**Background**
Operators of shared server rooms want to keep hands off the drives and power button of a 1U rack server without starving it of air. We need a lockable, removable front bezel that spans the server's two rack ears. It is a mid-priced accessory, so cost matters, but it must feel solid. Volume is 40,000 a year.

**Goals**
- Fits and comes off by hand from the front, without tools, with the server running. The key is needed only when it is locked. Releasing it takes 15 N at most.
- Perforation at least 40% open. The server draws air front to back: 500 W at a 15 K rise, inlet 10 to 35 °C.
- Either end bears 100 N pulled forward or pressed down.
- 50 N pushed on the middle moves it 3 mm at most.
- Locked, it withstands 60 N on the release. The lock withstands a key forced with 0.6 N m and its body twisted with 2 N m.
- No rattle. Exposed sheet metal is bonded to the server.
- Mass 0.4 kg at most.

**Constraints**
- Within the EIA-310 1U panel, 482.6 x 43.65 mm, and at most 35 mm in front of the ears.
- Keyhole about 170 mm right of the middle and maker's name left of centre, to match the taller servers.
- The ears have a 1.5 mm steel face reaching in to 202 mm from the middle, with 20 mm of depth. Parts behind it stay within 225 mm of the middle. Rack screw heads stand 3 mm proud beyond 226 mm.
- Right ear: two slots, 9 mm above and below mid-height, take parts 10 mm tall. Their outer edges lie 220.5 mm from the middle. There is bare metal above the upper slot.
- Left ear: two slots 216.5 mm from the middle take parts 4 mm wide. Their lower edges lie 6 mm above and 12 mm below mid-height, with 12.5 mm open above each. A third slot, 210.25 mm out and 2.5 mm below mid-height, takes a part of 3.2 x 10.5 mm.

The designer's answer:

**One end hooks, the other clicks**

The ears settle much of the layout. The right ear has edges to reach behind sideways, and the left ear has edges to drop behind. So I hook the right end in, swing the left end home and let it latch. Latches at both ends would need two hands to release, and thumbscrews would be slow.

I put the ears' face 29 mm behind the bezel's front. Over the rack screws, skin and frame end at 24 mm, which leaves 2 mm above the 3 mm heads. The right end has to swing about its hooks. With a square rear corner, 20 degrees of swing would drive that corner about 2 mm into the ear, so I bevel the end from 24 mm deep to 18.5 mm.

Pulled at the extreme left tip, 100 N becomes 106 N at the catches, because the tip lies outside them. The right hooks see about 104 N the same way. These are the loads I size for.

**Stiff enough, and open**

A one-piece plastic bezel is the cheap alternative. A 2 mm plastic channel of this height and depth has a second moment of area near 9,900 mm⁴. At E = 2,400 MPa, 50 N in the middle of a 430 mm span bends it about 3.5 mm, which already misses the target. A steel skin with 23 mm flanges has only about 3,100 mm⁴ with its holes allowed for, but at 210,000 MPa an unbroken channel bends 0.13 mm. So the face is steel and the complicated shapes behind it are plastic.

The skin is 0.8 mm zinc-coated DC01. It weighs about 0.2 kg, and 1 mm sheet would add 50 g and use up the mass allowance. The holes are hexagons 4.8 mm across flats at 7 mm pitch, so the field is (4.8/7)² = 47% open with 2.2 mm webs. Holes of 5.2 mm would give 55%. I keep the wider webs for a firmer face and accept the lower figure.

The middle 376 mm is flat, and a wing slopes back 15 degrees at each end. The flanges are slit at those bends so that they can fold. The frame therefore carries the load across each knee.

The frame is PC-ABS V0, since it sits in the server's inlet air. It has 2 mm rails and a coarse honeycomb of 2.4 mm ribs that backs the skin. Sixteen barbs snap into windows in the flanges. One pair places the frame and the others have 0.8 mm of play along the bezel, because plastic grows more than steel. From that pair to the far end is 274 mm, so a 15 K rise moves it about 0.25 mm.

The skin needs 0.3 mm of play to snap on, and would rattle in it. Two pads of 6 mm foam, squeezed to 3.5 mm between frame and skin, push it forward onto its snaps. The foam gives 40 kPa at a third's squeeze. The skin's holes leave about 55 of each pad's 120 mm² bearing on metal, so the two push with at least 4.4 N. Skin and badge weigh 2 N. At a friction of 0.25 on both snaps and pads, 2.2 N also holds the skin up and down, just over its weight, yet the frame can still slide as it grows.

**The latch**

A slider in the left wing carries two catches, each with a 3.6 mm barb behind the ear's face. I make it of acetal because it must slide dry and spring back every time. It travels 6 mm, so the barbs clear the ear by 2.5 mm when lifted. Each catch shank is about 3.6 x 6 mm. Half of 106 N, acting 5 mm off the shank's centre, gives about 15 MPa including the direct pull.

The return spring is 0.6 mm stainless wire, 6 mm across, at 0.55 N/mm. It gives 3.9 N at rest and 7.2 N with the button up. Ramps of 38 degrees let the catches lift themselves as the bezel closes.

A peg on the frame enters the left ear 9 mm ahead of the catches and carries that end. Pressed down with 107 N at the ear, it sees about 13 MPa at its root.

A foam pad at the left and a spring strip at the right keep the latch faces in contact. The strip also bonds the skin to the ear. A front leg that only touched the skin would lose it once the skin sits 0.3 mm forward, so the leg is formed 10 degrees steeper than it lies when fitted. The skin squeezes it by 1.9 mm, and still by 1.6 mm when forward. At about 1.4 N/mm that leaves 2.2 N. Hard seats stop a push after 0.6 mm.

**A keyhole 386 mm from the catches**

The keyhole is fixed at the right and the release is at the left. A long cam on the lock could reach behind the right ear directly, but it would need an arm of over 32 mm. With the lock 7 mm above the middle, that arm would swing out through the bottom of the bezel, and the left latch would still open. So a steel bar runs under the top rail instead. A cam moves it 5.5 mm, and a tab at its far end stands over the slider.

Locked, the slider can lift about 0.8 mm, which leaves 2.7 mm of barb engaged. A 60 N push on the button passes through the tab into the top rail and never reaches the lock. It bears on about 3 x 1.2 mm, or 17 MPa. The cam's pin is then at dead centre, so pushing the bar cannot turn the key. With the button up, the slider blocks the tab, so a half-latched bezel cannot be locked.

The lock is a bought M10 x 0.75 wafer lock with flats, a 90 degree turn and two keys. Flats in plastic alone are a poor answer to 2 N m, so a 2 mm steel plate ties the barrel to two bosses. They stand 13.6 and 13.1 mm away, so each takes 2,000/26.7 = 75 N.

**Making it at 40,000 a year**

That volume pays for moulds and progressive dies. The skin is perforated, trimmed and formed in a progressive die, then powder coated with the earth contact masked. The frame is moulded with a straight front-to-back pull. Openings under the hooks' toes let the steel form them from the front, without lifters. The slider is cored from the front under its barbs in the same way.

The button, badge and two covers are moulded. The bar and earth spring come off progressive dies, the lock plate off a compound die. The cam is pressed and sintered, the pads are die-cut and the spring is coiled. The lock, nut, M3 cam screw, washer and five 2.9 x 9.5 mm thread-forming screws are bought.

**Order of assembly**

The lock goes in from the front, followed from the rear by plate, nut, cam and bar. The slider goes in with its spring, then both covers and the earth spring are screwed on. Two foam pads are stuck to the frame's front. The badge is heat-staked to the skin, and the skin snaps over the frame. The button snaps into the slider through the skin's window. The pad for the left ear goes on last.

**Against the brief**

- Panel outline: met, 482.1 x 43.3 mm with 70 µm of coating.
- Projection: met, 31 mm to the badge's face.
- Ears: met. Parts behind the face reach 224.5 mm from the middle and 17.5 mm deep.
- Rack screws: met, 2 mm in front of the heads and about 0.5 mm beside them.
- Keyhole and name: met, keyhole at 169.7 mm and badge 142 mm left of centre.
- Mass: met, 0.35 kg.
- Perforation: met, 47% in the bare sheet and 44% once coated. Rails, ribs and the lock's bay shade part of it, and only about a third of the field is clear right through. At 28 l/s that means about 5 m/s, so the pressure drop is to be tested.
- Hand fitting without tools: met by layout, also with the server running, as nothing passes the ears' 20 mm of depth. Release force: met on the spring's 7.2 N and about 1.5 N of drag from the pad's 5 N, against 15 N, with friction to be tested.
- 100 N at either end: catches, hooks and peg stay near 15 MPa. The latch cover pries on its two screws, with about 118 N on each, to be tested. The skin's snaps engage only 0.55 mm and also carry about 7 N from the foam pads and the strip. They are the weak link, to be tested at the wing tips. Pulled at the right tip, the skin levers on the frame at the slit knee and puts up to about 240 N on the outer pair. If they slip, the barbs must be taller.
- 50 N push: met by calculation, about 1.3 mm including the seat gap of 0.6 mm, 0.13 mm in the skin and about 0.6 mm in the frame, which carries the load across the knees, and at most 0.4 mm more until the skin meets the frame.
- 60 N on the release, 0.6 N m on the key and 2 N m on the lock body: 17 MPa under the tab, 600/5.5 = 109 N on the cam's pin and 75 N on each boss are modest, to be tested with the bought lock.
- Rattle: not yet shown for the skin. The foam pads push it onto its snaps with 4.4 N, but up and down only 2.2 N of assumed friction holds its weight of 2 N, before the foam takes a set. Larger or firmer pads are to be worked out. Pad and strip steady the bezel on the ears. The lock bar lies in its track by its own weight alone, so the whole bezel is to be tested for rattle.
- Bonding: met by calculation, as the strip keeps 2.2 N on the skin's bare patch with the skin 0.3 mm forward on its snaps. The bond's resistance is to be tested.
- Inlet temperature: met inside the skin, where the frame's growth fits its play. Between the ears it grows about 0.4 mm more than steel, and its fit in their slots is to be tested. The hooks already lie at their slots' outer edges, so they must move inward unless the server maker confirms that much play at the left.
- Cost: not costed. Parts and tools are to be priced before release.

Two compromises remain. The acetal slider and ABS badge are not V0 grades, and the mounts fit only this maker's ears. The first stays open: both parts need V0 materials unless the buyer's fire rules allow these.

design.py (build123d, millimetres) builds the pieces and their assembly, and ends with product, the parts list, where each made piece names the folder of its shop programs. Its other words: bodies: what moves as one, the first standing still; joins: how the copies of a body hold; joints: a tree, each at 0 in the pose drawn; after: joints that move first; holds_by: the pair that keeps a setting, or hand, or load; flexible: thin and springy; stops: copies that meet at the end of a range; loops: pins that close a linkage; springs: their two ends; order: each copy with the way it comes from, and how far; show: about six seconds of the product at work; stands: false if it is held, hung or bolted down; mounted: what a wall, door or bench holds; set: formed after fitting; along: threaded on before the wire is fixed; part_of: the larger machine; carries: the load of its use; yearly: how many are made in a year; spec: the ratings, loads, sizes and flows of such a product; tools: tool points with their payload.

FILE: design.py
"""Lockable front bezel of a 1U server. x runs right, y back from the skin's face, z up from mid-height."""
from math import cos, radians, sin, tan

from build123d import *


# Grille skin
WIDTH, HEIGHT, SHEET = 482, 43.2, 0.8
PITCH, HEX = 7, 4.8  # holes: pitch in a column, across flats
COLUMN = PITCH * cos(radians(30))
KNEE_COLUMN, LAST_COLUMN = 31, 34
KNEE, WING = KNEE_COLUMN * COLUMN, 15  # where the wings begin, and their slope
WING_LENGTH = (WIDTH / 2 - KNEE) / cos(radians(WING))
EDGE_R, KNEE_R, K_TIGHT = 0.5, 2, 0.38  # inside bend radii, and the neutral fibre of a tight bend
FIELD_Z = 19.45  # whole holes end a sheet's thickness short of the bends
SLIT, SLIT_Z = 0.9, 19.8  # parts the flanges at each knee
END_FLANGE, RELIEF, CORNER_R = 37, 2, 0.8  # the end flanges' height, the corner notches, and the radius of the free corners
REAR = 24  # rear edge of skin and frame
BEVEL_X, BEVEL_Y = 222, 18.5  # the right end is bevelled, so that the bezel swings 20 degrees on its hooks
SNAP_XS = (-220, -175, -105, -35, 35, 105, 175, 210)  # windows in both flanges snap over barbs of the frame; the outer ones hold the wings against a pull at their tips
SNAP_Y, SNAP_W, SNAP_L, SNAP_BARB, SNAP_RAMP, SNAP_PLAY, SNAP_R = 21, 8, 4, 0.8, 15, 0.3, 0.4
DATUM_X, END_PLAY = -35, 0.8  # one pair of windows places the frame; from there it grows with heat inside the skin
GATE, GATE_NOTCH = (6, 1.5), (10, 5)  # the frame's gate, whose stub lies in a notch of the bottom flange

# Badge
BADGE_X, BADGE_L, BADGE_H, BADGE_T = -142.4, 58.5, 12.4, 2
PEG_COLUMNS, PEG_Z = (-26, -20), 4.2  # each of four pegs takes the place of a hexagon
PEGS = [(column * COLUMN, up * PEG_Z) for column in PEG_COLUMNS for up in (-1, 1)]
PEG_D, PEG_HOLE, PEG_HEAD, PEG_HEAD_H = 2.4, 2.8, 4.2, 1

# Frame
WALL, ROOT_R, DRAFT, FINE_DRAFT, FIT, PLAY = 2, 0.6, 1, 0.5, 0.1, 0.2  # of all the mouldings
FRONT = SHEET + FIT
COAT_PLAY = 0.25  # between rails and flanges, before the skin is coated
FRAME_W, FRAME_H = WIDTH - 2 * (SHEET + END_PLAY), HEIGHT - 2 * (SHEET + COAT_PLAY)
CELL, RIB, RIB_Y = 14 * COLUMN / 3, 2.4, 8  # honeycomb: side, rib, and its rear face
POST_Z, POST_Y, POST_FOOT = 2.5 * PITCH, 21, 5.6  # gussets where the ribs meet the rails
POST_XS = [side * column * COLUMN for side in (-1, 1) for column in (4, 10, 18, 24, 32)] + [-22 * COLUMN]
BOX_X, COVER_EDGE, COVER_Y = 210, -202, REAR - WALL  # the latch box's inner wall, its cover's edge, and the seat of the covers
RAIL_Z, BOX_WALL = FRAME_H / 2 - WALL / 2, -BOX_X - WALL - FIT  # inside the rails, where ribs and walls end; the slider's side of the inner wall
LABEL_X = -172.5  # edge of the web that closes the lower left half cell
SKIN_PAD_XS, SKIN_PAD_Z, SKIN_PAD_W, SKIN_PAD_H = (-179, 179), -11, 10, 12  # foam that pushes the skin forward onto its snaps
FLOOR = 2.7  # the latch box's floor, under the wing's face
BOSS_D, PILOT, PILOT_Y, SCREW_HOLE, LEAD_IN = 6.4, 2.45, 10, 3.2, 1  # for thread-forming screws of 2.9
LATCH_SCREWS = ((-208.5, 8.3), (-208.5, -13.3))
TIE_X = -203  # edge of the web that ties the upper latch screw's boss to the top rail, in front of the lock bar
LOCK_SCREWS = ((159, -1.3), (182.5, 10))

# Faces that meet the server's ears, to the server maker's own sizes: hollow ears, 20 deep, whose slotted steel face reaches in to 202 from the middle.
# All that passes this face lies within the 450 between the posts of EIA-310, and over the rack's screws the bezel stays 5 clear of it.
EAR_Y, EAR_T, RACK_X = 29, 1.5, 225  # the ears' face, its thickness, and the posts' inner edge
KEEPER_Y, SEAT_Y = EAR_Y + EAR_T, EAR_Y - 0.6  # hooks and catches bear behind the face; hard seats stop a push
HOOK_PITCH, BARB, SHUT_OFF = 18, 4, 0.5  # of hooks and catches; margin of the steel that forms their barbs
HOOK_T, HOOK_W, HOOK_END, HOOK_LEAD = 3, 10, KEEPER_Y + 3, 1.2  # fixed hooks
TOE_X = RACK_X - 0.5 - BARB
HOOK_X, HOOK_ZS = TOE_X - HOOK_T, (-HOOK_PITCH / 2, HOOK_PITCH / 2)
CATCH_X, CATCH_T, CATCH_H, CATCH_TOP, CATCH_END, RAMP = -216.5, 4, 6, 12.3, KEEPER_Y + 7, 38  # sliding catches and their lead-in
CATCH_TOPS = (CATCH_TOP, CATCH_TOP - HOOK_PITCH)
GUIDE_Z, GUIDE_H, GUIDE_T, GUIDE_END, GUIDE_NOSE = -2.5, 11, 3.7, CATCH_END + 7, 2  # the peg that carries the left end until it clicks
PAD_X, PAD_W, PAD_H, PAD_T, PAD_R = -222.5, 6, 20, 6, 1.5  # urethane foam, 40 kPa at a third's squeeze: 5 N
PAD_Y = EAR_Y - 2 * PAD_T / 3

# Earth spring: from a bare patch inside the right wing to the bare face of the right ear
EARTH_T, EARTH_W, EARTH_TIP, EARTH_R, EARTH_BASE, EARTH_TAPER, EARTH_LIP = 0.25, 8, 2, 1.5, 5, 7, 2.5
EARTH_X, EARTH_CREST = HOOK_X - 0.8 - EARTH_W / 2, EAR_Y + 1.8
EARTH_SLOPES = (50, 40, 30)  # of the front leg, the rear leg and its lip
EARTH_PRESS = 10  # the front leg is formed this much steeper, and the skin presses it back
SCREWS = (*LATCH_SCREWS, *LOCK_SCREWS, (EARTH_X, 0))

# Latch
STROKE = 6
BUTTON_U, BUTTON_Z = -46.2, -5.3  # along the wing from its knee
BUTTON_W, BUTTON_H, BUTTON_PROUD, BUTTON_WALL = 7, 15.6, 5, 1.1
WINDOW_Z, WINDOW_W, WINDOW_H, WINDOW_R = -2.3, 8.6, 23, 0.4
LEG_W, LEG_BARB, LEG_TIP, LEG_SEAT, LEG_SLIT = 6, 0.6, 1.8, 4, 1  # the button's snap legs, and the depth of their seat
SLIDER_Y, SLIDER_T, SLIDER_BOTTOM, SLIDER_TOP = 9.5, 2.5, -18.3, CATCH_TOP
SLIDER_OUT, SLIDER_IN, RUNNER, CATCH_CORE = -237, -212.3, 1.8, 2.8
SLIDER_FACE, LEG_GRIP = FLOOR + PLAY, LEG_SEAT + FIT
STUB_U, GROOVE_W, GROOVE_H = -42.6, 5, 0.5  # the stub of the slider's gate lies in a groove of the bottom rail
SPRING_X, SPRING_Y, SPRING_D, SPRING_WIRE, SPRING_L = -223, 18.7, 6, 0.6, 20
SPRING_Z, SPIGOT_D, SPIGOT_L = -1.6, 4, 10  # it stands on a spigot of the slider and bears on the top rail

# Lock: a miniature wafer cam lock, M10 x 0.75 with two flats
LOCK_COLUMN, LOCK_ROW = 28, 1
LOCK_X, LOCK_Z = LOCK_COLUMN * COLUMN, LOCK_ROW * PITCH
LOCK_HOLE, LOCK_LAND, LOCK_HEAD, LOCK_FACE, LOCK_PROUD = 13.2, 16.2, 12.2, 10.8, 0.4
LOCK_D, LOCK_FLATS, PLUG_D, TAIL, NUT_AF, NUT_T = 10, 8.8, 7.6, 5, 13, 2.5
LOCK_SEAT, COLLAR_D = 4, 15  # the frame's collar round the barrel
PLATE_T, PLATE_HOLE, PLATE_EYE, PLATE_HUB = 2, 6.9, 13.2, 16.5  # the steel plate that keys the barrel to two bosses
NUT_Y = RIB_Y + PLATE_T
CAM_Y, CAM_T, CAM_HUB, THROW, PIN_D, PIN_END = 13.7, 2.5, 11, 5.5, 3.6, 21.4
BAR_T, BAR_R, BAR_FRONT, BAR_REAR, BAR_TOP, BAR_TIP, BAR_END = 1.2, 1, 9.2, 20.5, 18.1, -215.5, 197
BAR_TAB, BAR_CORNER, BAR_NOSE, BAR_PLAY, YOKE_X, YOKE_Z = 9, 0.6, 7, 0.4, LOCK_X - THROW, 2.5
BAR_BEND_Y, BAR_BEND_Z = BAR_REAR - BAR_T - BAR_R, BAR_TOP - BAR_T - BAR_R
BAR_EDGE, BOLT_Z = BAR_BEND_Y - BAR_CORNER - PLAY, SLIDER_TOP + PLAY + FIT
LOCK_COVER = (153.5, 188, -6.9, 18.2)  # left, right, bottom, top
SKIRT, SKIRT_Y, COVER_R = 1.6, 15, 3
KEYWAY = (5.6, 1.8, 9)  # width, height, and its depth
CAM_SCREW, CAM_THREAD_L, WASHER_T = 3, 6.5, 0.5  # M3


def depth(y):
    """A sketch plane y behind the face, seen from the front; it extrudes forward."""
    return Plane.XZ.offset(-y)


def wing(side, slope=WING):
    """The face of the left (-1) or right (1) wing, from its knee."""
    a = radians(side * slope)
    return Plane((side * KNEE, 0, 0), x_dir=(cos(a), sin(a), 0), z_dir=(sin(a), -cos(a), 0))


def span(x0, x1, z0, z1):
    """The corners of a rectangle."""
    (x0, x1), (z0, z1) = sorted((x0, x1)), sorted((z0, z1))
    return [(x0, z0), (x1, z0), (x1, z1), (x0, z1)]


def prism(corners, y0, y1, taper=0):
    """An outline carried from depth y0 to y1, narrowing by the taper."""
    with BuildPart(mode=Mode.PRIVATE) as block:
        with BuildSketch(depth(y0)):
            Polygon(*corners, align=None)
        extrude(amount=abs(y1 - y0), dir=(0, y1 - y0, 0), taper=taper)
    return block.part


def drawn_in(run):
    """How far a finely drafted wall has drawn in after this run."""
    return run * tan(radians(FINE_DRAFT))


def plan(inset, rear):
    """The bezel seen from above, inset from the skin's outside."""
    x, knee = WIDTH / 2 - inset, KNEE - inset * tan(radians(WING / 2))
    y = inset + (x - knee) * tan(radians(WING))
    return [(-x, rear), (-x, y), (-knee, inset), (knee, inset), (x, y), (x, rear)]


def bevel():
    """What the right end lacks at its rear."""
    with BuildPart(mode=Mode.PRIVATE) as wedge:
        with BuildSketch():
            Polygon((BEVEL_X, REAR), (WIDTH / 2 - RELIEF, BEVEL_Y), (WIDTH, BEVEL_Y), (WIDTH, EAR_Y), (BEVEL_X, EAR_Y), align=None)
        extrude(amount=HEIGHT, both=True)
    return wedge.part


def snap_window(x):
    """The corners of a flange's window, seen from above."""
    half = SNAP_W / 2 + (PLAY if x == DATUM_X else END_PLAY)
    return span(x - half, x + half, SNAP_Y - SNAP_L - SNAP_PLAY, SNAP_Y + SNAP_PLAY)


def cells():
    """Column and row of each hexagon; rows 3 and -3 wrap round the edges."""
    every = [(c, r / 2) for c in range(-LAST_COLUMN, LAST_COLUMN + 1) for r in range(-6, 7) if (c + r) % 2]
    return [(c, r) for c, r in every if not (c in PEG_COLUMNS and abs(r) == 0.5) and (abs(c), abs(r)) != (KNEE_COLUMN, 3)
            and abs(c - LOCK_COLUMN) + abs(r - LOCK_ROW) > 1]


def column_plane(column):
    """The skin's face at the middle of a column of holes."""
    side, beyond = (1 if column > 0 else -1), abs(column) - KNEE_COLUMN
    if beyond < 0:
        return Location((column * COLUMN, 0, 0)) * Plane.XZ.location
    return wing(side, WING if beyond else WING / 2).location * Location((side * beyond * COLUMN, 0, 0))


def skin_form(inset):
    """The solid inside the skin's outer (0) or inner (SHEET) face."""
    with BuildPart(mode=Mode.PRIVATE) as form:
        with BuildSketch() as outline:
            Polygon(*plan(inset, REAR), align=None)
            fillet(outline.vertices().group_by(Axis.Y)[0], KNEE_R + SHEET - inset)
        extrude(amount=HEIGHT / 2 - inset, both=True)
        front = form.edges().filter_by(lambda e: e.bounding_box().max.Y < REAR - 1)
        fillet(front.filter_by(lambda e: e.bounding_box().size.Z < 1 or abs(e.center().X) > WIDTH / 2 - 1), EDGE_R + SHEET - inset)
    return form.part


def make_grille_skin():
    top, inner = HEIGHT / 2, HEIGHT / 2 - SHEET
    with BuildPart() as hole:
        with BuildSketch():
            RegularPolygon(HEX / 2, 6, major_radius=False)
        extrude(amount=2 * SHEET, both=True)
    mitre = Plane((0, top, 0), x_dir=(1, 0, 0), z_dir=(0, -1, 1))
    with BuildPart() as edge_hole:  # a hexagon that lies half in the face and half in the flange
        with Locations((0, 3 * PITCH)):
            add(hole.part)
        split(bisect_by=mitre)
        mirror(about=mitre)
    with BuildPart() as outer_hole:
        with Locations((0, 2.5 * PITCH)):
            add(hole.part)
        split(bisect_by=Plane.XZ.offset(-FIELD_Z))
    by_lock = [(LOCK_COLUMN + c, LOCK_ROW + r) for c in (-1, 1) for r in (-1, 1)]
    with BuildPart() as holes_by_lock:  # they leave a land round the lock
        with Locations(*[column_plane(c) * Pos(0, r * PITCH) for c, r in by_lock]):
            add(hole.part)
        with Locations(depth(0).location * Pos(LOCK_X, LOCK_Z)):
            Cylinder(LOCK_LAND / 2, 6 * SHEET, mode=Mode.SUBTRACT)

    with BuildPart() as skin:
        add(skin_form(0))
        add([skin_form(SHEET), bevel()], mode=Mode.SUBTRACT)
        for side in (-1, 1):
            for up in (-1, 1):
                with BuildSketch(wing(side, WING / 2).offset(1)):  # slit at the knee
                    Polygon(*span(-SLIT / 2, SLIT / 2, up * SLIT_Z, up * HEIGHT), align=None)
                extrude(amount=-2 * REAR, mode=Mode.SUBTRACT)
                with BuildSketch(wing(side)):  # corner notch
                    Polygon(*span(side * (WING_LENGTH - RELIEF), side * WIDTH, up * END_FLANGE / 2, up * HEIGHT), align=None)
                extrude(amount=-RELIEF, mode=Mode.SUBTRACT)
                add(prism(span(side * (WIDTH / 2 - RELIEF), side * WIDTH, up * END_FLANGE / 2, up * inner), plan(0, REAR)[1][1] + 1, REAR), mode=Mode.SUBTRACT)
        across = skin.edges().filter_by(lambda e: abs(e.length - SHEET) < 0.01 and abs(e.center().X) > WIDTH / 2 - SHEET / 2 - FIT)
        free = across.filter_by(Axis.X).filter_by_position(Axis.Y, BEVEL_Y - FIT, EAR_Y).filter_by_position(Axis.Z, -END_FLANGE / 2 - FIT, END_FLANGE / 2 + FIT)
        fillet(across.filter_by(Axis.Z) + free, CORNER_R)
        with BuildSketch() as windows:
            for x in SNAP_XS:
                Polygon(*snap_window(x), align=None)
            fillet(windows.vertices(), SNAP_R)
        extrude(amount=HEIGHT, both=True, mode=Mode.SUBTRACT)
        with BuildSketch():
            with Locations((0, REAR)):
                RectangleRounded(GATE_NOTCH[0], 2 * GATE_NOTCH[1], CORNER_R)
        extrude(amount=-HEIGHT, mode=Mode.SUBTRACT)
        with BuildSketch(wing(-1)):  # the button's window
            with Locations((BUTTON_U, WINDOW_Z)):
                RectangleRounded(WINDOW_W, WINDOW_H, WINDOW_R)
        with BuildSketch(depth(0)):
            with Locations((LOCK_X, LOCK_Z)):
                Circle(LOCK_HOLE / 2)
            with Locations(*PEGS):
                Circle(PEG_HOLE / 2)
        extrude(amount=-SHEET, mode=Mode.SUBTRACT)
        add(holes_by_lock.part, mode=Mode.SUBTRACT)
        for row, cutter in ((3, edge_hole), (2.5, outer_hole)):
            with Locations(*[column_plane(c) * Rot(0, 0, 0 if r > 0 else 180) for c, r in cells() if abs(r) == row]):
                add(cutter.part, mode=Mode.SUBTRACT)
        with Locations(*[column_plane(c) * Pos(0, r * PITCH) for c, r in cells() if abs(r) <= 2 and (c, r) not in by_lock]):
            add(hole.part, mode=Mode.SUBTRACT)
    return skin.part


def make_badge(staked=True):
    pegs = [(x - BADGE_X, z) for x, z in PEGS]
    with BuildPart() as badge:
        with BuildSketch(depth(0)):
            RectangleRounded(BADGE_L, BADGE_H, 1)
        extrude(amount=BADGE_T, taper=3 * DRAFT)
        fillet(badge.edges().group_by(Axis.Y)[0], 0.3)
        with BuildSketch(depth(0)):
            with Locations(*pegs):
                Circle(PEG_D / 2)
        extrude(amount=-SHEET - (0 if staked else PEG_HEAD_H * (PEG_HEAD / PEG_D) ** 2), taper=FINE_DRAFT)
        if staked:
            with BuildSketch(depth(SHEET)):
                with Locations(*pegs):
                    Circle(PEG_HEAD / 2)
            extrude(amount=-PEG_HEAD_H)
    return badge.part


def frame_form():
    """The frame's outside, before it is hollowed."""
    outline = span(-FRAME_W / 2, FRAME_W / 2, -FRAME_H / 2, FRAME_H / 2)
    with BuildPart(mode=Mode.PRIVATE) as form:
        add([prism(outline, SNAP_Y, y, DRAFT) for y in (0, REAR)])
        with BuildSketch():
            Polygon(*plan(FRONT, CATCH_END), align=None)
        extrude(amount=HEIGHT, both=True, mode=Mode.INTERSECT)
    return form.part


def lock_bay():
    """The outline of the plate that closes the honeycomb round the lock."""
    lean, top, sill = tan(radians(30)), FRAME_H / 2 - WALL - 0.6, -5
    left, right = LOCK_X - CELL / 2 + 1.4, LOCK_X + CELL / 2 - 1.4
    return [(left - top * lean, top), (left, 0), (left + sill * lean, sill), (YOKE_X, sill), (YOKE_X + (top + sill) * lean, -top),
            (right + top * lean, -top), (right, 0), (right + top * lean, top)]


def pad_bed(wall=0):
    """The corners of the left skin pad's bed, or of the wall round it; the right pad lies in the lock's bay."""
    x, w, h = SKIN_PAD_XS[0], SKIN_PAD_W / 2 + PLAY + wall, SKIN_PAD_H / 2 + PLAY + wall
    return span(x - w, x + w, SKIN_PAD_Z - h, SKIN_PAD_Z + h)


def frame_front_pockets():
    """Cored from the front: the lock's bay and its bosses, the left skin pad's bed, and the room under each hook's toe, with its lead-in."""
    tip, half = TOE_X + BARB + SHUT_OFF, HOOK_W / 2 + SHUT_OFF
    with BuildPart(mode=Mode.PRIVATE) as pockets:
        add(prism(lock_bay(), 0, LOCK_SEAT, DRAFT))
        add(prism(pad_bed(), 0, LOCK_SEAT, DRAFT))
        with BuildSketch(depth(LOCK_SEAT)):
            with Locations(*LOCK_SCREWS):
                Circle(SCREW_HOLE / 2)
        extrude(amount=LOCK_SEAT + WALL - PILOT_Y, taper=DRAFT)
        add([prism(span(TOE_X, tip, z - half, z + half), KEEPER_Y, 0, -FINE_DRAFT) for z in HOOK_ZS])
        fillet(pockets.edges().group_by(Axis.Y)[-1].filter_by_position(Axis.X, TOE_X - FIT, TOE_X + FIT), ROOT_R / 2)
        lead = HOOK_LEAD + SHUT_OFF
        with BuildSketch(*[Plane.XY.offset(z) for z in HOOK_ZS]):
            Polygon((tip - lead, KEEPER_Y), (tip, KEEPER_Y), (tip, KEEPER_Y + lead * tan(radians(30))), align=None)
        extrude(amount=half, both=True)
    return pockets.part


def guide_section(y):
    """The guide peg's corners at depth y."""
    less = drawn_in(y - FRONT)
    return span(BOX_WALL + less, BOX_WALL + GUIDE_T - less, GUIDE_Z - GUIDE_H / 2 + less, GUIDE_Z + GUIDE_H / 2 - less)


def mounts():
    """What the frame puts into the ears: at the left the guide peg, at the right two hooks on a wall whose edge is the hard seat."""
    with BuildPart(mode=Mode.PRIVATE) as parts:
        add([prism(span(HOOK_X, TOE_X + BARB, z - HOOK_W / 2, z + HOOK_W / 2), SEAT_Y - 1, HOOK_END, FINE_DRAFT) for z in HOOK_ZS])
        chamfer(parts.edges().group_by(Axis.Y)[-1], 1)
        add(prism(span(HOOK_X - SHUT_OFF / 2, TOE_X + SHUT_OFF, -RAIL_Z, RAIL_Z), FRONT, SEAT_Y, FINE_DRAFT))
        add([prism(guide_section(FRONT), FRONT, GUIDE_END, FINE_DRAFT), prism(guide_section(GUIDE_END), GUIDE_END, GUIDE_END + GUIDE_NOSE, 20)])
        with BuildSketch():
            Polygon(*plan(FRONT, 2 * GUIDE_END), align=None)
        extrude(amount=HEIGHT, both=True, mode=Mode.INTERSECT)
    return parts.part

def make_frame():
    inner_x, inner_z = FRAME_W / 2 - WALL, FRAME_H / 2 - WALL
    with BuildPart() as rails:
        add(frame_form())
        add(prism(span(-inner_x, inner_x, -inner_z, inner_z), REAR, 0, DRAFT), mode=Mode.SUBTRACT)
        stub = wing(-1).from_local_coords((STUB_U, 0, -SLIDER_FACE)).X
        add(prism(span(stub - GROOVE_W / 2, stub + GROOVE_W / 2, -inner_z - GROOVE_H, 0), REAR, 0, DRAFT), mode=Mode.SUBTRACT)
    with BuildPart() as floor:
        add(prism(span(-inner_x - 1, -BOX_X - 1, -RAIL_Z, RAIL_Z), FRONT, COVER_Y))
        split(bisect_by=wing(-1).offset(-FLOOR))
        middle = wing(-1).from_local_coords((BUTTON_U, WINDOW_Z, -(FRONT + FLOOR) / 2)).X
        add(prism(span(middle - WINDOW_W / 2, middle + WINDOW_W / 2, WINDOW_Z - WINDOW_H / 2, WINDOW_Z + WINDOW_H / 2), FRONT, COVER_Y), mode=Mode.SUBTRACT)
    with BuildPart() as barb:
        add(prism(span(-SNAP_W / 2, SNAP_W / 2, RAIL_Z, FRAME_H / 2 + SNAP_BARB), SNAP_Y, SNAP_Y - SNAP_L, DRAFT))
        split(bisect_by=Plane((0, SNAP_Y - SNAP_L, FRAME_H / 2 - FIT), z_dir=(0, -tan(radians(SNAP_RAMP)), 1)), keep=Keep.BOTTOM)

    with BuildPart() as frame:
        # honeycomb
        add(prism(span(-BOX_X, BOX_X, -RAIL_Z, RAIL_Z), FRONT, RIB_Y))
        for i in range(-5, 6):
            for z in (0,) if i % 2 else (-CELL * cos(radians(30)), CELL * cos(radians(30))):
                with BuildSketch(depth(FRONT)) as cell:
                    with Locations((1.5 * CELL * i, z)):
                        RegularPolygon(CELL * cos(radians(30)) - RIB / 2, 6, major_radius=False)
                    fillet(cell.vertices(), 2 * ROOT_R)
                extrude(amount=-RIB_Y, taper=-DRAFT, mode=Mode.SUBTRACT)
        with BuildSketch(depth(FRONT)):
            with Locations(*[(x, up * POST_Z) for x in POST_XS for up in (-1, 1)]):
                Circle(POST_FOOT / 2)
        extrude(amount=-WALL)
        add([prism(span(x - RIB / 2, x + RIB / 2, up * (POST_Z - POST_FOOT / 2), up * RAIL_Z), FRONT, POST_Y, FINE_DRAFT) for x in POST_XS for up in (-1, 1)])
        corner = -LOCK_X - CELL / 2
        add(prism([(corner - RAIL_Z * tan(radians(30)), -RAIL_Z), (LABEL_X, -RAIL_Z), (LABEL_X, 0), (corner, 0)], FRONT, FRONT + WALL))
        add(prism(pad_bed(SKIRT), FRONT, LOCK_SEAT + WALL, DRAFT))
        # lock bay
        with BuildSketch(depth(FRONT)):
            Polygon(*lock_bay(), align=None)
            offset(amount=WALL, kind=Kind.INTERSECTION)
        extrude(amount=FRONT - RIB_Y, taper=DRAFT)
        add(prism(lock_bay(), RIB_Y, LOCK_SEAT + WALL, DRAFT), mode=Mode.SUBTRACT)
        with BuildSketch(depth(RIB_Y)):
            with Locations((LOCK_X, LOCK_Z)):
                Circle(COLLAR_D / 2)
        extrude(amount=RIB_Y - LOCK_SEAT - WALL)
        with BuildSketch(depth(RIB_Y)):
            with Locations((LOCK_X, LOCK_Z)):
                Circle(LOCK_D / 2 + PLAY)
                Rectangle(LOCK_HEAD, LOCK_FLATS + 2 * (FIT + drawn_in(RIB_Y - LOCK_SEAT)), mode=Mode.INTERSECT)
        extrude(amount=RIB_Y - LOCK_SEAT, taper=FINE_DRAFT, mode=Mode.SUBTRACT)
        # the latch box's inner wall with its tie, and the lock bar's track
        add(prism(span(BOX_WALL, -BOX_X + FIT, -RAIL_Z, RAIL_Z), FRONT, BAR_FRONT - PLAY, FINE_DRAFT))
        add(prism(span(BOX_WALL, TIE_X, LATCH_SCREWS[0][1], RAIL_Z), FRONT, BAR_FRONT - PLAY, FINE_DRAFT))
        add(prism(span(BOX_WALL, -BOX_X + FIT, -RAIL_Z, BOLT_Z - BAR_PLAY), FRONT, COVER_Y, FINE_DRAFT))
        add(prism(span(-BOX_X + 1, BAR_END, BAR_TOP - BAR_T - PLAY, HEIGHT), BAR_FRONT - PLAY, REAR, -FINE_DRAFT), mode=Mode.SUBTRACT)
        add([rails.part, floor.part])
        with BuildSketch(depth(COVER_Y)):  # screw bosses
            with Locations(*SCREWS):
                Circle(BOSS_D / 2)
        extrude(amount=COVER_Y - LOCK_SEAT - 1, taper=-FINE_DRAFT)
        add(prism(span(EARTH_X, HOOK_X + 1, -SKIRT / 2, SKIRT / 2), COVER_Y, FRONT, -FINE_DRAFT))  # ties the earth spring's boss to the hooks' wall
        add(frame_form(), mode=Mode.INTERSECT)
        add([prism(span(-WIDTH, COVER_EDGE + PLAY, -HEIGHT, HEIGHT), REAR + 1, COVER_Y, DRAFT), bevel()], mode=Mode.SUBTRACT)  # with the latch cover's seat
        add([mounts(), *[Pos(x, 0, 0) * Rot(0, turn, 0) * barb.part for x in SNAP_XS for turn in (0, 180)]])
        add(prism(span(-GATE[0] / 2, GATE[0] / 2, -RAIL_Z, -FRAME_H / 2 - SNAP_BARB), SNAP_Y, SNAP_Y + GATE[1], DRAFT))  # the gate's stub, at its longest
        with BuildSketch(depth(COVER_Y)):
            with Locations(*SCREWS):
                Circle(PILOT / 2)
        extrude(amount=COVER_Y - PILOT_Y, taper=FINE_DRAFT, mode=Mode.SUBTRACT)
        with BuildSketch(depth(COVER_Y)):
            with Locations(*SCREWS):
                Circle(SCREW_HOLE / 2)
        extrude(amount=LEAD_IN, taper=10 * DRAFT, mode=Mode.SUBTRACT)
        add(frame_front_pockets(), mode=Mode.SUBTRACT)
    return frame.part


def slider_windows():
    """The slider is cored from the front under each barb, in each catch's root, and up to the middle of the spring's spigot."""
    half, beside = CATCH_T / 2 + SHUT_OFF, SPIGOT_D / 2 + SHUT_OFF
    with BuildPart(mode=Mode.PRIVATE) as windows:
        for z in CATCH_TOPS:
            add(prism(span(CATCH_X - half, CATCH_X + half, z - CATCH_H - BARB - SHUT_OFF, z - CATCH_H), SLIDER_Y, KEEPER_Y, FINE_DRAFT))
        fillet(windows.edges().group_by(Axis.Y)[-1], ROOT_R / 2)
        with BuildSketch(depth(SLIDER_Y)):
            with Locations(*[((CATCH_X - CATCH_T / 2 + SLIDER_IN) / 2, z - CATCH_H / 2) for z in CATCH_TOPS]):
                Circle(CATCH_CORE / 2)
        extrude(amount=SLIDER_Y + WALL - COVER_Y, taper=FINE_DRAFT)
        add(prism(span(SPRING_X - beside, SPRING_X + beside, SPRING_Z - PLAY, SPRING_Z + SPIGOT_L + SHUT_OFF), SLIDER_Y, SPRING_Y, FINE_DRAFT))
    return windows.part


def make_latch_slider():
    """Its face is the floor of the button's recess."""
    back, seat, shelf = COVER_Y - PLAY, SPRING_Z + drawn_in(SPRING_Y - SLIDER_Y), SPRING_X - SPRING_D / 2 - PLAY
    with BuildPart() as collar:  # round the button's legs
        add(prism(span(SLIDER_OUT + 1, shelf, BUTTON_Z - LEG_W / 2 - SKIRT, BUTTON_Z + LEG_W / 2 + SKIRT), SLIDER_Y, back, FINE_DRAFT))
        split(bisect_by=wing(-1).offset(-SLIDER_FACE - LEG_SEAT))
    with BuildPart() as slider:  # runners, shelf, spigot and catches
        add(prism(span(SLIDER_OUT, SLIDER_IN, SLIDER_BOTTOM, SLIDER_TOP), SLIDER_Y, back, FINE_DRAFT))
        with BuildPart(mode=Mode.SUBTRACT):  # hollow between the two runners
            add(prism(span(SLIDER_OUT + RUNNER, CATCH_X + CATCH_T / 2 - SHUT_OFF - PLAY, -HEIGHT, HEIGHT), back, SLIDER_Y, FINE_DRAFT))
            split(bisect_by=wing(-1).offset(-SLIDER_FACE - SLIDER_T), keep=Keep.BOTTOM)
        add([prism(span(CATCH_X - CATCH_T / 2, CATCH_X + CATCH_T / 2, z - CATCH_H - BARB, z), SLIDER_Y, CATCH_END, FINE_DRAFT) for z in CATCH_TOPS])
        plate = slider.faces().filter_by(wing(-1))[0]
        fillet(plate.edges().filter_by_position(Axis.Z, SLIDER_BOTTOM + PLAY, SLIDER_TOP - PLAY), SHUT_OFF - FIT)
        add([collar.part, prism(span(shelf, SLIDER_IN - 1, seat - WALL, seat), SLIDER_Y, back, FINE_DRAFT)])
        roots = slider.edges().filter_by_position(Axis.Y, back - FIT, back + FIT).filter_by_position(Axis.X, CATCH_X + CATCH_T / 2 - PLAY, CATCH_X + CATCH_T / 2)
        fillet(roots.filter_by(lambda e: e.length > CATCH_H), SHUT_OFF - FIT)
        with BuildSketch(Plane.YZ.offset(CATCH_X)):  # lead-in ramps
            with Locations(*[(KEEPER_Y + 1, z - CATCH_H - BARB) for z in CATCH_TOPS]):
                Polygon((0, 0), (2 * BARB, 0), (2 * BARB, 2 * BARB * tan(radians(RAMP))), align=None)
        extrude(amount=CATCH_T, both=True, mode=Mode.SUBTRACT)
        add(slider_windows(), mode=Mode.SUBTRACT)
        with BuildPart(Plane.XY.offset(SPRING_Z - 1)) as spigot:
            with Locations((SPRING_X, SPRING_Y)):
                Cylinder(SPIGOT_D / 2, SPIGOT_L + 1, align=(Align.CENTER, Align.CENTER, Align.MIN))
            chamfer(spigot.edges().group_by(Axis.Z)[-1], ROOT_R)
        split(bisect_by=wing(-1).offset(-SLIDER_FACE), keep=Keep.BOTTOM)
        with BuildSketch(wing(-1).offset(-SLIDER_FACE)):  # takes the button's legs
            with Locations((BUTTON_U, BUTTON_Z)):
                Rectangle(BUTTON_W + FIT, LEG_W + FIT)
        extrude(amount=-LEG_SEAT, mode=Mode.SUBTRACT)
    return slider.part


def button_form():
    """The button's outside; it stands on the slider at z = 0."""
    with BuildPart(mode=Mode.PRIVATE) as form:
        with BuildSketch():
            RectangleRounded(BUTTON_W, BUTTON_H, 0.7)
        extrude(amount=SLIDER_FACE + BUTTON_PROUD, taper=DRAFT)
        fillet(form.edges().group_by(Axis.Z)[-1], 0.4)
    return form.part


def make_release_button():
    outer, inner = BUTTON_W / 2, BUTTON_W / 2 - BUTTON_WALL
    with BuildPart() as button:
        add(button_form())
        with BuildPart(mode=Mode.SUBTRACT) as hollow:
            with BuildSketch():
                RectangleRounded(2 * inner, BUTTON_H - 2 * BUTTON_WALL, ROOT_R)
            extrude(amount=SLIDER_FACE + BUTTON_PROUD - BUTTON_WALL - PLAY, taper=DRAFT)
            fillet(hollow.edges().group_by(Axis.Z)[-1], ROOT_R / 2)
        with BuildSketch(Plane.YZ):  # slits that let the legs spring
            with GridLocations(LEG_W + LEG_SLIT, 0, 2, 1):
                SlotOverall(2 * FLOOR, LEG_SLIT, rotation=90)
        extrude(amount=BUTTON_W, both=True, mode=Mode.SUBTRACT)
        with BuildSketch(Plane.XZ):
            Polygon((inner, 0), (inner + FIT, -LEG_GRIP - LEG_TIP), (outer - 0.3, -LEG_GRIP - LEG_TIP), (outer + LEG_BARB, -LEG_GRIP - 0.4),
                    (outer + LEG_BARB, -LEG_GRIP), (outer, -LEG_GRIP), (outer, 0), align=None)
            mirror(about=Plane.YZ)
        extrude(amount=LEG_W / 2, both=True)
    return button.part


def make_latch_cover():
    """The frame's guide peg places it; its rim is the hard seat of the left end."""
    left, top, rim = -FRAME_W / 2 + PLAY, FRAME_H / 2 - FIT, PAD_X - PAD_W / 2
    with BuildPart() as cover:
        add(prism(span(left, COVER_EDGE, -top, top), COVER_Y, SEAT_Y, DRAFT))
        with BuildPart(mode=Mode.SUBTRACT) as hollow:
            with BuildSketch(depth(SEAT_Y)) as mouth:
                Polygon(*span(left - WALL, rim, -HEIGHT, HEIGHT), align=None)
                Polygon(*span(rim, COVER_EDGE - WALL, SKIRT - top, top - SKIRT), align=None)
                fillet(mouth.vertices(), 1)
            extrude(amount=SEAT_Y - REAR, taper=DRAFT)
            fillet(hollow.edges().group_by(Axis.Y)[0], ROOT_R)
        with BuildSketch(depth(REAR)):  # the pad's bed
            with Locations((PAD_X, 0)):
                RectangleRounded(PAD_W + PLAY, PAD_H + PLAY, PAD_R)
        extrude(amount=REAR - PAD_Y, taper=DRAFT)
        add(prism(span(SLIDER_IN + SHUT_OFF, BAR_TIP + BAR_TAB + 1, BAR_BEND_Z - SKIRT, BAR_BEND_Z), COVER_Y, BAR_REAR + BAR_PLAY, DRAFT))  # keeps the bar in its track
        with BuildSketch(depth(COVER_Y)):
            Polygon(*guide_section(COVER_Y), align=None)
            offset(amount=FIT)
            with Locations(*LATCH_SCREWS):
                Circle(SCREW_HOLE / 2)
            with Locations(*[(CATCH_X, z + (STROKE - CATCH_H - BARB) / 2) for z in CATCH_TOPS]):
                RectangleRounded(CATCH_T + 2 * SHUT_OFF, CATCH_H + BARB + STROKE + 2 * PLAY, 0.5)
        extrude(amount=-WALL - ROOT_R, mode=Mode.SUBTRACT)
    return cover.part


def make_lock_cover():
    left, right, bottom, top = LOCK_COVER
    with BuildPart() as cover:
        with BuildSketch(depth(COVER_Y + WALL)) as outline:
            Polygon(*span(*LOCK_COVER), align=None)
            fillet(outline.vertices().group_by(Axis.Y)[0], COVER_R)
        extrude(amount=COVER_Y + WALL - SKIRT_Y, taper=FINE_DRAFT)
        with BuildPart(mode=Mode.SUBTRACT) as hollow:
            with BuildSketch(depth(SKIRT_Y)) as mouth:
                Polygon(*span(left + SKIRT, right - SKIRT, bottom + SKIRT, top + WALL), align=None)
                fillet(mouth.vertices(), COVER_R - SKIRT)
            extrude(amount=SKIRT_Y - COVER_Y, taper=FINE_DRAFT)
            fillet(hollow.edges().group_by(Axis.Y)[-1], ROOT_R)
        add(prism(span(left - 1, right + 1, BAR_TOP - BAR_T - 3 * PLAY, HEIGHT), SKIRT_Y, BAR_EDGE + BAR_PLAY, DRAFT), mode=Mode.SUBTRACT)  # keeps the bar in its track
        with BuildSketch(depth(COVER_Y)):
            with Locations(*LOCK_SCREWS):
                Circle(SCREW_HOLE / 2)
        extrude(amount=-WALL, mode=Mode.SUBTRACT)
    return cover.part


def bar_outline():
    """The bar's flat part from above; its nose follows the slope of the latch box's floor."""
    bolt, left, right = BAR_TIP + BAR_TAB, YOKE_X - BAR_TAB / 2, YOKE_X + BAR_TAB / 2
    return [(BAR_TIP, BAR_FRONT + BAR_NOSE * tan(radians(WING))), (BAR_TIP + BAR_NOSE, BAR_FRONT), (BAR_END, BAR_FRONT), (BAR_END, BAR_EDGE), (right, BAR_EDGE),
            (right, BAR_BEND_Y), (left, BAR_BEND_Y), (left, BAR_EDGE), (bolt, BAR_EDGE), (bolt, BAR_BEND_Y), (BAR_TIP, BAR_BEND_Y)]


def make_lock_bar():
    """Drawn locked: the bolt tab hangs over the slider, the yoke takes the cam's pin, and a gusset on either side of it bears a forced key."""
    with BuildPart() as bar:
        with BuildSketch(Plane.XY.offset(BAR_TOP)) as strip:
            Polygon(*bar_outline(), align=None)
            fillet(strip.vertices().filter_by_position(Axis.Y, 0, BAR_EDGE + FIT), BAR_CORNER)
        extrude(amount=-BAR_T)
        for x, bottom in ((BAR_TIP + BAR_TAB / 2, BOLT_Z), (YOKE_X, YOKE_Z)):
            with BuildSketch(Plane.YZ.offset(x)):
                with Locations((BAR_BEND_Y, BAR_BEND_Z)):
                    Circle(BAR_R + BAR_T)
                    Circle(BAR_R, mode=Mode.SUBTRACT)
                    Rectangle(BAR_TAB, BAR_TAB, align=Align.MIN, mode=Mode.INTERSECT)
            extrude(amount=BAR_TAB / 2, both=True)
            with BuildSketch(depth(BAR_REAR)) as tab:
                Polygon(*span(x - BAR_TAB / 2, x + BAR_TAB / 2, bottom, BAR_BEND_Z), align=None)
                fillet(tab.vertices().group_by(Axis.Y)[0], BAR_CORNER)
            extrude(amount=BAR_T)
        with BuildSketch(depth(BAR_REAR)):
            with Locations((YOKE_X, LOCK_Z + THROW / 2)):
                SlotCenterToCenter(THROW + 2 * FIT, PIN_D + BAR_PLAY, rotation=90)
        extrude(amount=BAR_T, mode=Mode.SUBTRACT)
    return bar.part


def make_drive_cam():
    """Along z from its seat on the plug's tail; the pin stands off to the -x side."""
    with BuildPart() as cam:
        with BuildSketch():
            Circle(CAM_HUB / 2)
            with Locations((-THROW / 2, 0)):
                SlotCenterToCenter(THROW, PIN_D + 3)
            RectangleRounded(TAIL + PLAY, TAIL + PLAY, 0.3, mode=Mode.SUBTRACT)
        extrude(amount=CAM_T)
        with Locations((-THROW, 0)):
            Cylinder(PIN_D / 2, PIN_END - CAM_Y, align=(Align.CENTER, Align.CENTER, Align.MIN))
    return cam.part


def make_lock_plate():
    """Its double-D takes the barrel's flats, and its eyes the lock cover's two bosses."""
    eyes = [(x - LOCK_X, LOCK_Z - z) for x, z in LOCK_SCREWS]
    with BuildPart() as plate:
        with BuildSketch() as outline:
            Circle(PLATE_HUB / 2)
            for eye in eyes:
                SlotCenterPoint((eye[0] / 2, eye[1] / 2), eye, PLATE_EYE)
            fillet(outline.vertices().filter_by(lambda v: abs(Vector(v).length - PLATE_HUB / 2) < FIT and abs(v.Y) > 1), PLATE_T)
            with Locations(*eyes):
                Circle(PLATE_HOLE / 2, mode=Mode.SUBTRACT)
        extrude(amount=PLATE_T)
        with BuildSketch():
            Circle((LOCK_D + FIT) / 2)
            Rectangle(PLATE_HUB, LOCK_FLATS + FIT, mode=Mode.INTERSECT)
        extrude(amount=PLATE_T, mode=Mode.SUBTRACT)
    return plate.part


def earth_line(fitted=True):
    """The corners (y, z) of the earth spring's middle line, from the tip on the skin to the lip above the crest."""
    front, rear, lip = (radians(slope) for slope in EARTH_SLOPES)
    base = COVER_Y + EARTH_T / 2
    tip = (EARTH_X + EARTH_TIP / 2 - KNEE) * tan(radians(WING)) + SHEET / cos(radians(WING)) + EARTH_T / 2 * cos(front)
    crest = EARTH_BASE + (EARTH_CREST - base) / tan(rear)
    leg = (base - tip) / sin(front)
    if not fitted:
        front += radians(EARTH_PRESS)
    return [(base - leg * sin(front), -EARTH_BASE - leg * cos(front)), (base, -EARTH_BASE), (base, EARTH_BASE), (EARTH_CREST, crest),
            (EARTH_CREST - EARTH_LIP * sin(lip), crest + EARTH_LIP * cos(lip))]


def make_earth_spring(fitted=True):
    """Screwed on beside the hooks' wall, which keeps it from turning. Fitted, its front leg is pressed back by the skin."""
    line = earth_line(fitted)
    with BuildPart() as spring:
        with BuildSketch(Plane.YZ):
            with BuildLine():
                FilletPolyline(*line, radius=EARTH_R + EARTH_T / 2)
            trace(line_width=EARTH_T)
        extrude(amount=EARTH_W / 2, both=True)
        with BuildSketch(depth(0)):  # the front leg narrows to its tip
            Polygon((EARTH_TIP / 2, line[0][1] - FIT), (EARTH_W, line[0][1] - FIT), (EARTH_W, -EARTH_TAPER), (EARTH_W / 2, -EARTH_TAPER), align=None)
            mirror(about=Plane.YZ)
            Circle(SCREW_HOLE / 2)
        extrude(amount=-REAR, mode=Mode.SUBTRACT)
    return spring.part


def make_pad():
    with BuildPart() as pad:
        with BuildSketch():
            RectangleRounded(PAD_W, PAD_H, PAD_R)
        extrude(amount=PAD_T)
    return pad.part


def make_skin_pad(fitted=True):
    """Cut from the same foam as the other pad; fitted, it is squeezed between frame and skin."""
    with BuildPart() as pad:
        with BuildSketch():
            RectangleRounded(SKIN_PAD_W, SKIN_PAD_H, PAD_R)
        extrude(amount=LOCK_SEAT - SHEET if fitted else PAD_T)
    return pad.part


def make_return_spring():
    with BuildPart() as spring:
        with BuildSketch():
            Circle(SPRING_D / 2)
            Circle(SPRING_D / 2 - SPRING_WIRE, mode=Mode.SUBTRACT)
        extrude(amount=SPRING_L)
    return spring.part


def make_lock_barrel():
    """The lock's pieces lie along z, back from the skin's face."""
    with BuildPart() as barrel:
        with BuildSketch(Plane.XY.offset(-LOCK_PROUD)):
            Circle(LOCK_HEAD / 2)
        extrude(amount=LOCK_PROUD + LOCK_SEAT)
        chamfer(barrel.edges().group_by(Axis.Z)[0], 0.2)
        with BuildSketch(Plane.XY.offset(LOCK_SEAT)):
            Circle(LOCK_D / 2)
            Rectangle(LOCK_D, LOCK_FLATS, mode=Mode.INTERSECT)
        extrude(amount=CAM_Y - PLAY - LOCK_SEAT)
        Cylinder(PLUG_D / 2 + 0.05, 2 * CAM_Y, mode=Mode.SUBTRACT)
        Cylinder(LOCK_FACE / 2 + 0.15, 2 * SHEET, mode=Mode.SUBTRACT)
    return barrel.part

def make_lock_plug():
    with BuildPart() as plug:
        with BuildSketch(Plane.XY.offset(-LOCK_PROUD)):
            Circle(LOCK_FACE / 2)
        extrude(amount=LOCK_PROUD + SHEET)
        chamfer(plug.edges().group_by(Axis.Z)[0], 0.2)
        Cylinder(PLUG_D / 2, CAM_Y, align=(Align.CENTER, Align.CENTER, Align.MIN))
        with BuildSketch(Plane.XY.offset(CAM_Y)):
            RectangleRounded(TAIL, TAIL, 0.4)
        extrude(amount=CAM_T - PLAY)
        with Locations((0, 0, -LOCK_PROUD)):
            Box(*KEYWAY, align=(Align.CENTER, Align.CENTER, Align.MIN), mode=Mode.SUBTRACT)
        with Locations((0, 0, CAM_Y + CAM_T)):
            Hole(CAM_SCREW / 2, CAM_THREAD_L)
    return plug.part


def make_lock_nut():
    with BuildPart() as nut:
        with BuildSketch(Plane.XY.offset(NUT_Y)):
            RegularPolygon(NUT_AF / 2, 6, major_radius=False)
            Circle(LOCK_D / 2, mode=Mode.SUBTRACT)
        extrude(amount=NUT_T)
    return nut.part

def make_washer():  # ISO 7089 M3
    with BuildPart() as washer:
        with BuildSketch():
            Circle(3.5)
            Circle(1.6, mode=Mode.SUBTRACT)
        extrude(amount=WASHER_T)
    return washer.part


def make_cam_screw():  # ISO 7380 M3 x 6
    with BuildPart() as screw:
        Cylinder(5.7 / 2, 1.65, align=(Align.CENTER, Align.CENTER, Align.MIN))
        fillet(screw.edges().group_by(Axis.Z)[-1], 1.4)
        Cylinder(CAM_SCREW / 2, 6, align=(Align.CENTER, Align.CENTER, Align.MAX))
        with BuildSketch(screw.faces().sort_by(Axis.Z)[-1]):
            RegularPolygon(1, 6, major_radius=False)
        extrude(amount=-1.1, mode=Mode.SUBTRACT)
    return screw.part


def make_cover_screw():  # pan-head thread-forming screw 2.9 x 9.5
    with BuildPart() as screw:
        Cylinder(5.5 / 2, 2.4, align=(Align.CENTER, Align.CENTER, Align.MIN))
        fillet(screw.edges().group_by(Axis.Z)[-1], 1.2)
        Cylinder(2.9 / 2, 9.5, align=(Align.CENTER, Align.CENTER, Align.MAX))
        chamfer(screw.edges().group_by(Axis.Z)[0], 1.1)
        with Locations(screw.faces().sort_by(Axis.Z)[-1]):
            Box(3, 0.7, 3, mode=Mode.SUBTRACT)
            Box(0.7, 3, 3, mode=Mode.SUBTRACT)
    return screw.part


MID = HEIGHT / 2


def rearward(x, y, z):
    """Places a piece with its z axis pointing to the rear."""
    return Location((x, y, MID + z), (-90, 0, 0))


if __name__ == "__main__":
    up = Location((0, 0, MID))
    cover_screw = make_cover_screw()
    skin_pad = make_skin_pad()
    assembly = Compound(children=[
        up * make_frame(),  # Frame-1
        up * make_grille_skin(),  # Grille skin-1
        Location((BADGE_X, 0, MID)) * make_badge(),  # Badge-1
        up * wing(-1).location * Location((BUTTON_U, BUTTON_Z, -SLIDER_FACE)) * make_release_button(),  # Release button-1
        up * make_latch_slider(),  # Latch slider-1
        Location((SPRING_X, SPRING_Y, MID + SPRING_Z)) * make_return_spring(),  # Return spring-1
        up * make_latch_cover(),  # Latch cover-1
        rearward(LOCK_X, 0, LOCK_Z) * make_lock_barrel(),  # Lock barrel-1
        rearward(LOCK_X, 0, LOCK_Z) * make_lock_plug(),  # Lock plug-1
        rearward(LOCK_X, RIB_Y, LOCK_Z) * make_lock_plate(),  # Lock plate-1
        rearward(LOCK_X, 0, LOCK_Z) * make_lock_nut(),  # Lock nut-1
        rearward(LOCK_X, CAM_Y, LOCK_Z) * make_drive_cam(),  # Drive cam-1
        rearward(LOCK_X, CAM_Y + CAM_T, LOCK_Z) * make_washer(),  # Cam washer-1
        rearward(LOCK_X, CAM_Y + CAM_T + WASHER_T, LOCK_Z) * make_cam_screw(),  # Cam screw-1
        up * make_lock_bar(),  # Lock bar-1
        up * make_lock_cover(),  # Lock cover-1
        Location((EARTH_X, 0, MID)) * make_earth_spring(),  # Earth spring-1
        *[rearward(x, COVER_Y + (EARTH_T if x == EARTH_X else WALL), z) * cover_screw for x, z in SCREWS],  # Cover screw
        rearward(PAD_X, PAD_Y, 0) * make_pad(),  # Pad-1
        *[rearward(x, SHEET, SKIN_PAD_Z) * skin_pad for x in SKIN_PAD_XS],  # Skin pad
    ])

LOCK = "miniature wafer cam lock M10 x 14, 90 degrees, square tail, 2 keys"
FROM_FRONT, FROM_REAR = {"from": [0, -1, 0], "travel": 40}, {"from": [0, 1, 0], "travel": 35}
product = {
    "name": "Lockable 1U server front bezel",
    "yearly": 40000,
    "part_of": "1U rack server",
    "stands": False,
    "mounted": ["Frame-1"],  # the server's ears hold the frame's hooks and guide peg, and the slider's catches
    "pieces": {
        "Frame": {"folder": "frame", "material": "PC-ABS V0", "finish": "#17181b plastic"},
        "Grille skin": {"folder": "grille_skin", "material": "steel DC01", "finish": "#30363c paint"},  # DC01+ZE, zinc-coated strip
        "Badge": {"folder": "badge", "material": "ABS", "finish": "#101114 plastic", "set": True},
        "Release button": {"folder": "release_button", "material": "PC-ABS V0", "finish": "#2e343a plastic"},
        "Latch slider": {"folder": "latch_slider", "material": "acetal (POM)", "finish": "#2b3036 plastic"},
        "Return spring": {"folder": "return_spring", "material": "stainless steel 304", "finish": "stainless steel"},
        "Latch cover": {"folder": "latch_cover", "material": "PC-ABS V0", "finish": "#17181b plastic"},
        "Lock cover": {"folder": "lock_cover", "material": "PC-ABS V0", "finish": "#17181b plastic"},
        "Lock bar": {"folder": "lock_bar", "material": "galvanised steel DX51D", "finish": "zinc steel"},
        "Lock plate": {"folder": "lock_plate", "material": "galvanised steel DX51D", "finish": "zinc steel"},
        "Earth spring": {"folder": "earth_spring", "material": "stainless spring steel 301", "finish": "stainless steel", "flexible": True},
        "Drive cam": {"folder": "drive_cam", "material": "sintered steel", "finish": "blackened steel"},
        "Pad": {"folder": "pad", "material": "foam", "finish": "black foam"},
        "Skin pad": {"folder": "skin_pad", "material": "foam", "finish": "black foam"},
        "Lock barrel": {"bought": LOCK, "material": "zinc die-cast", "finish": "#24282d paint", "grams": 4,
                        "threads": [{"male": True, "d": LOCK_D, "pitch": 0.75, "from": [0, 0, LOCK_SEAT], "to": [0, 0, CAM_Y - PLAY]}]},
        "Lock plug": {"bought": LOCK, "material": "zinc die-cast", "finish": "#2e343a paint", "grams": 4,
                      "threads": [{"male": False, "d": CAM_SCREW, "pitch": 0.5, "from": [0, 0, CAM_Y + CAM_T - PLAY], "to": [0, 0, CAM_Y + CAM_T - CAM_THREAD_L]}]},
        "Lock nut": {"bought": "lock's panel nut M10 x 0.75", "material": "zinc steel", "finish": "zinc steel", "grams": 1.3,
                     "threads": [{"male": False, "d": LOCK_D, "pitch": 0.75, "from": [0, 0, NUT_Y], "to": [0, 0, NUT_Y + NUT_T]}]},
        "Cam washer": {"bought": "ISO7089 M3"},
        "Cam screw": {"bought": "ISO7380 M3x6"},
        "Cover screw": {"bought": "TAPPING 2.9x9.5"},
    },
    "bodies": {"bezel": ["Frame-1"], "slider": ["Latch slider-1", "Release button-1"], "bar": ["Lock bar-1"],
               "plug": ["Lock plug-1", "Drive cam-1", "Cam washer-1", "Cam screw-1"]},
    "joins": [
        ["Grille skin-1", "Frame-1", "snap"], ["Badge-1", "Grille skin-1", "stake"], ["Release button-1", "Latch slider-1", "snap"],
        ["Pad-1", "Latch cover-1", "glue"], ["Skin pad-1", "Frame-1", "glue"], ["Skin pad-2", "Frame-1", "glue"],
        ["Cam screw-1", "Lock plug-1", "glue"], ["Lock nut-1", "Lock barrel-1", "glue"],  # screwed, with a thread locker that is safe on PC-ABS
    ],
    "joints": [
        {"name": "key", "type": "hinge", "on": "bezel", "moves": "plug", "at": [LOCK_X, CAM_Y, MID + LOCK_Z], "axis": [0, 1, 0],
         "range": [0, 90], "holds_by": ["Lock plug-1", "Lock barrel-1"]},  # a loose key turns it; the lock's own wafers and stops hold it
        {"name": "bolt", "type": "slide", "on": "bezel", "moves": "bar", "at": [0, BAR_FRONT, MID + BAR_TOP], "axis": [1, 0, 0], "range": [0, THROW]},
        {"name": "latch", "type": "slide", "on": "bezel", "moves": "slider", "at": [CATCH_X, SPRING_Y, MID], "axis": [0, 0, 1],
         "range": [0, STROKE], "after": {"key": 90}},  # locked, it still lifts about 0.8 against the bolt
    ],
    "loops": [{"between": ["bar", "plug"], "type": "slot", "at": [YOKE_X, BAR_REAR - BAR_T / 2, MID + LOCK_Z], "axis": [0, 1, 0], "along": [0, 0, 1]}],
    "stops": [{"joint": "latch", "at": at, "between": ["Latch slider-1", "Frame-1"]} for at in (0, STROKE)],
    "springs": [{"copy": "Return spring-1", "from": ["slider", [SPRING_X, SPRING_Y, MID + SPRING_Z]],
                 "to": ["bezel", [SPRING_X, SPRING_Y, MID + SPRING_Z + SPRING_L]]}],
    "order": [
        {"put": ["Frame-1"]},
        {"put": ["Lock barrel-1", "Lock plug-1"], **FROM_FRONT},
        *[{"put": [copy], **FROM_REAR} for copy in ("Lock plate-1", "Lock nut-1", "Drive cam-1", "Cam washer-1", "Cam screw-1", "Lock bar-1")],
        {"group": "latch", "steps": [{"put": ["Latch slider-1"]}, {"put": ["Return spring-1"], "from": [0, 0, 1], "travel": 25}]},
        *[{"put": [copy], **FROM_REAR} for copy in ("@latch", "Latch cover-1", "Lock cover-1", "Earth spring-1")],
        {"put": [f"Cover screw-{n + 1}" for n in range(len(SCREWS))], **FROM_REAR},
        {"put": ["Skin pad-1", "Skin pad-2"], **FROM_FRONT},
        {"group": "face", "steps": [{"put": ["Grille skin-1"]}, {"put": ["Badge-1"], **FROM_FRONT}]},
        {"put": ["@face"], **FROM_FRONT},
        {"put": ["Release button-1"], "from": list(wing(-1).z_dir), "travel": 25},
        {"put": ["Pad-1"], **FROM_REAR},
    ],
    "show": [{"move": {"key": 90}, "seconds": 1.5}, {"move": {"latch": STROKE}, "seconds": 1.5},
             {"move": {"latch": 0}, "seconds": 1}, {"move": {"key": 0}, "seconds": 1.5}],
    "carries": [{"on": ["Grille skin-1"], "newtons": 50, "way": [0, 1, 0]}],
    "spec": {
        "size": [WIDTH, None, HEIGHT], "grams": 350,
        "mates": [],  # hooks, guide peg and catches fit the server maker's own ears, which follow no standard
        # once it is unlocked, the left end swings out first, and then the right end is unhooked
        "swap": {"pull": [0, -1, 0], "grip": "Release button-1", "release": "latch", "tools": False},
        "air": {"in": [0, -1, 0], "watts": 500, "rise": 15},  # the server's heat; the bezel has none of its own
        "work": [{"drive": "key", "by": "finger", "out": "bolt", "travel": THROW, "newtons": 5}],
        "loads": [{"on": "Grille skin-1", "newtons": 100, "way": [0, -1, 0]}, {"joint": "key", "newton_metres": 0.6},
                  {"on": "Latch slider-1", "newtons": 50, "way": [0, 1, 0], "at": [CATCH_X, KEEPER_Y, MID + CATCH_TOP - CATCH_H - BARB / 2]},
                  {"on": "Frame-1", "newtons": 100, "way": [0, 0, -1], "at": [-BOX_X, KEEPER_Y - 1, MID + GUIDE_Z + GUIDE_H / 2]},
                  {"on": "Frame-1", "newtons": 50, "way": [0, 1, 0], "at": [TOE_X + BARB / 2, KEEPER_Y, MID + HOOK_PITCH / 2]},
                  {"joint": "latch", "newtons": 60}],
    },
}
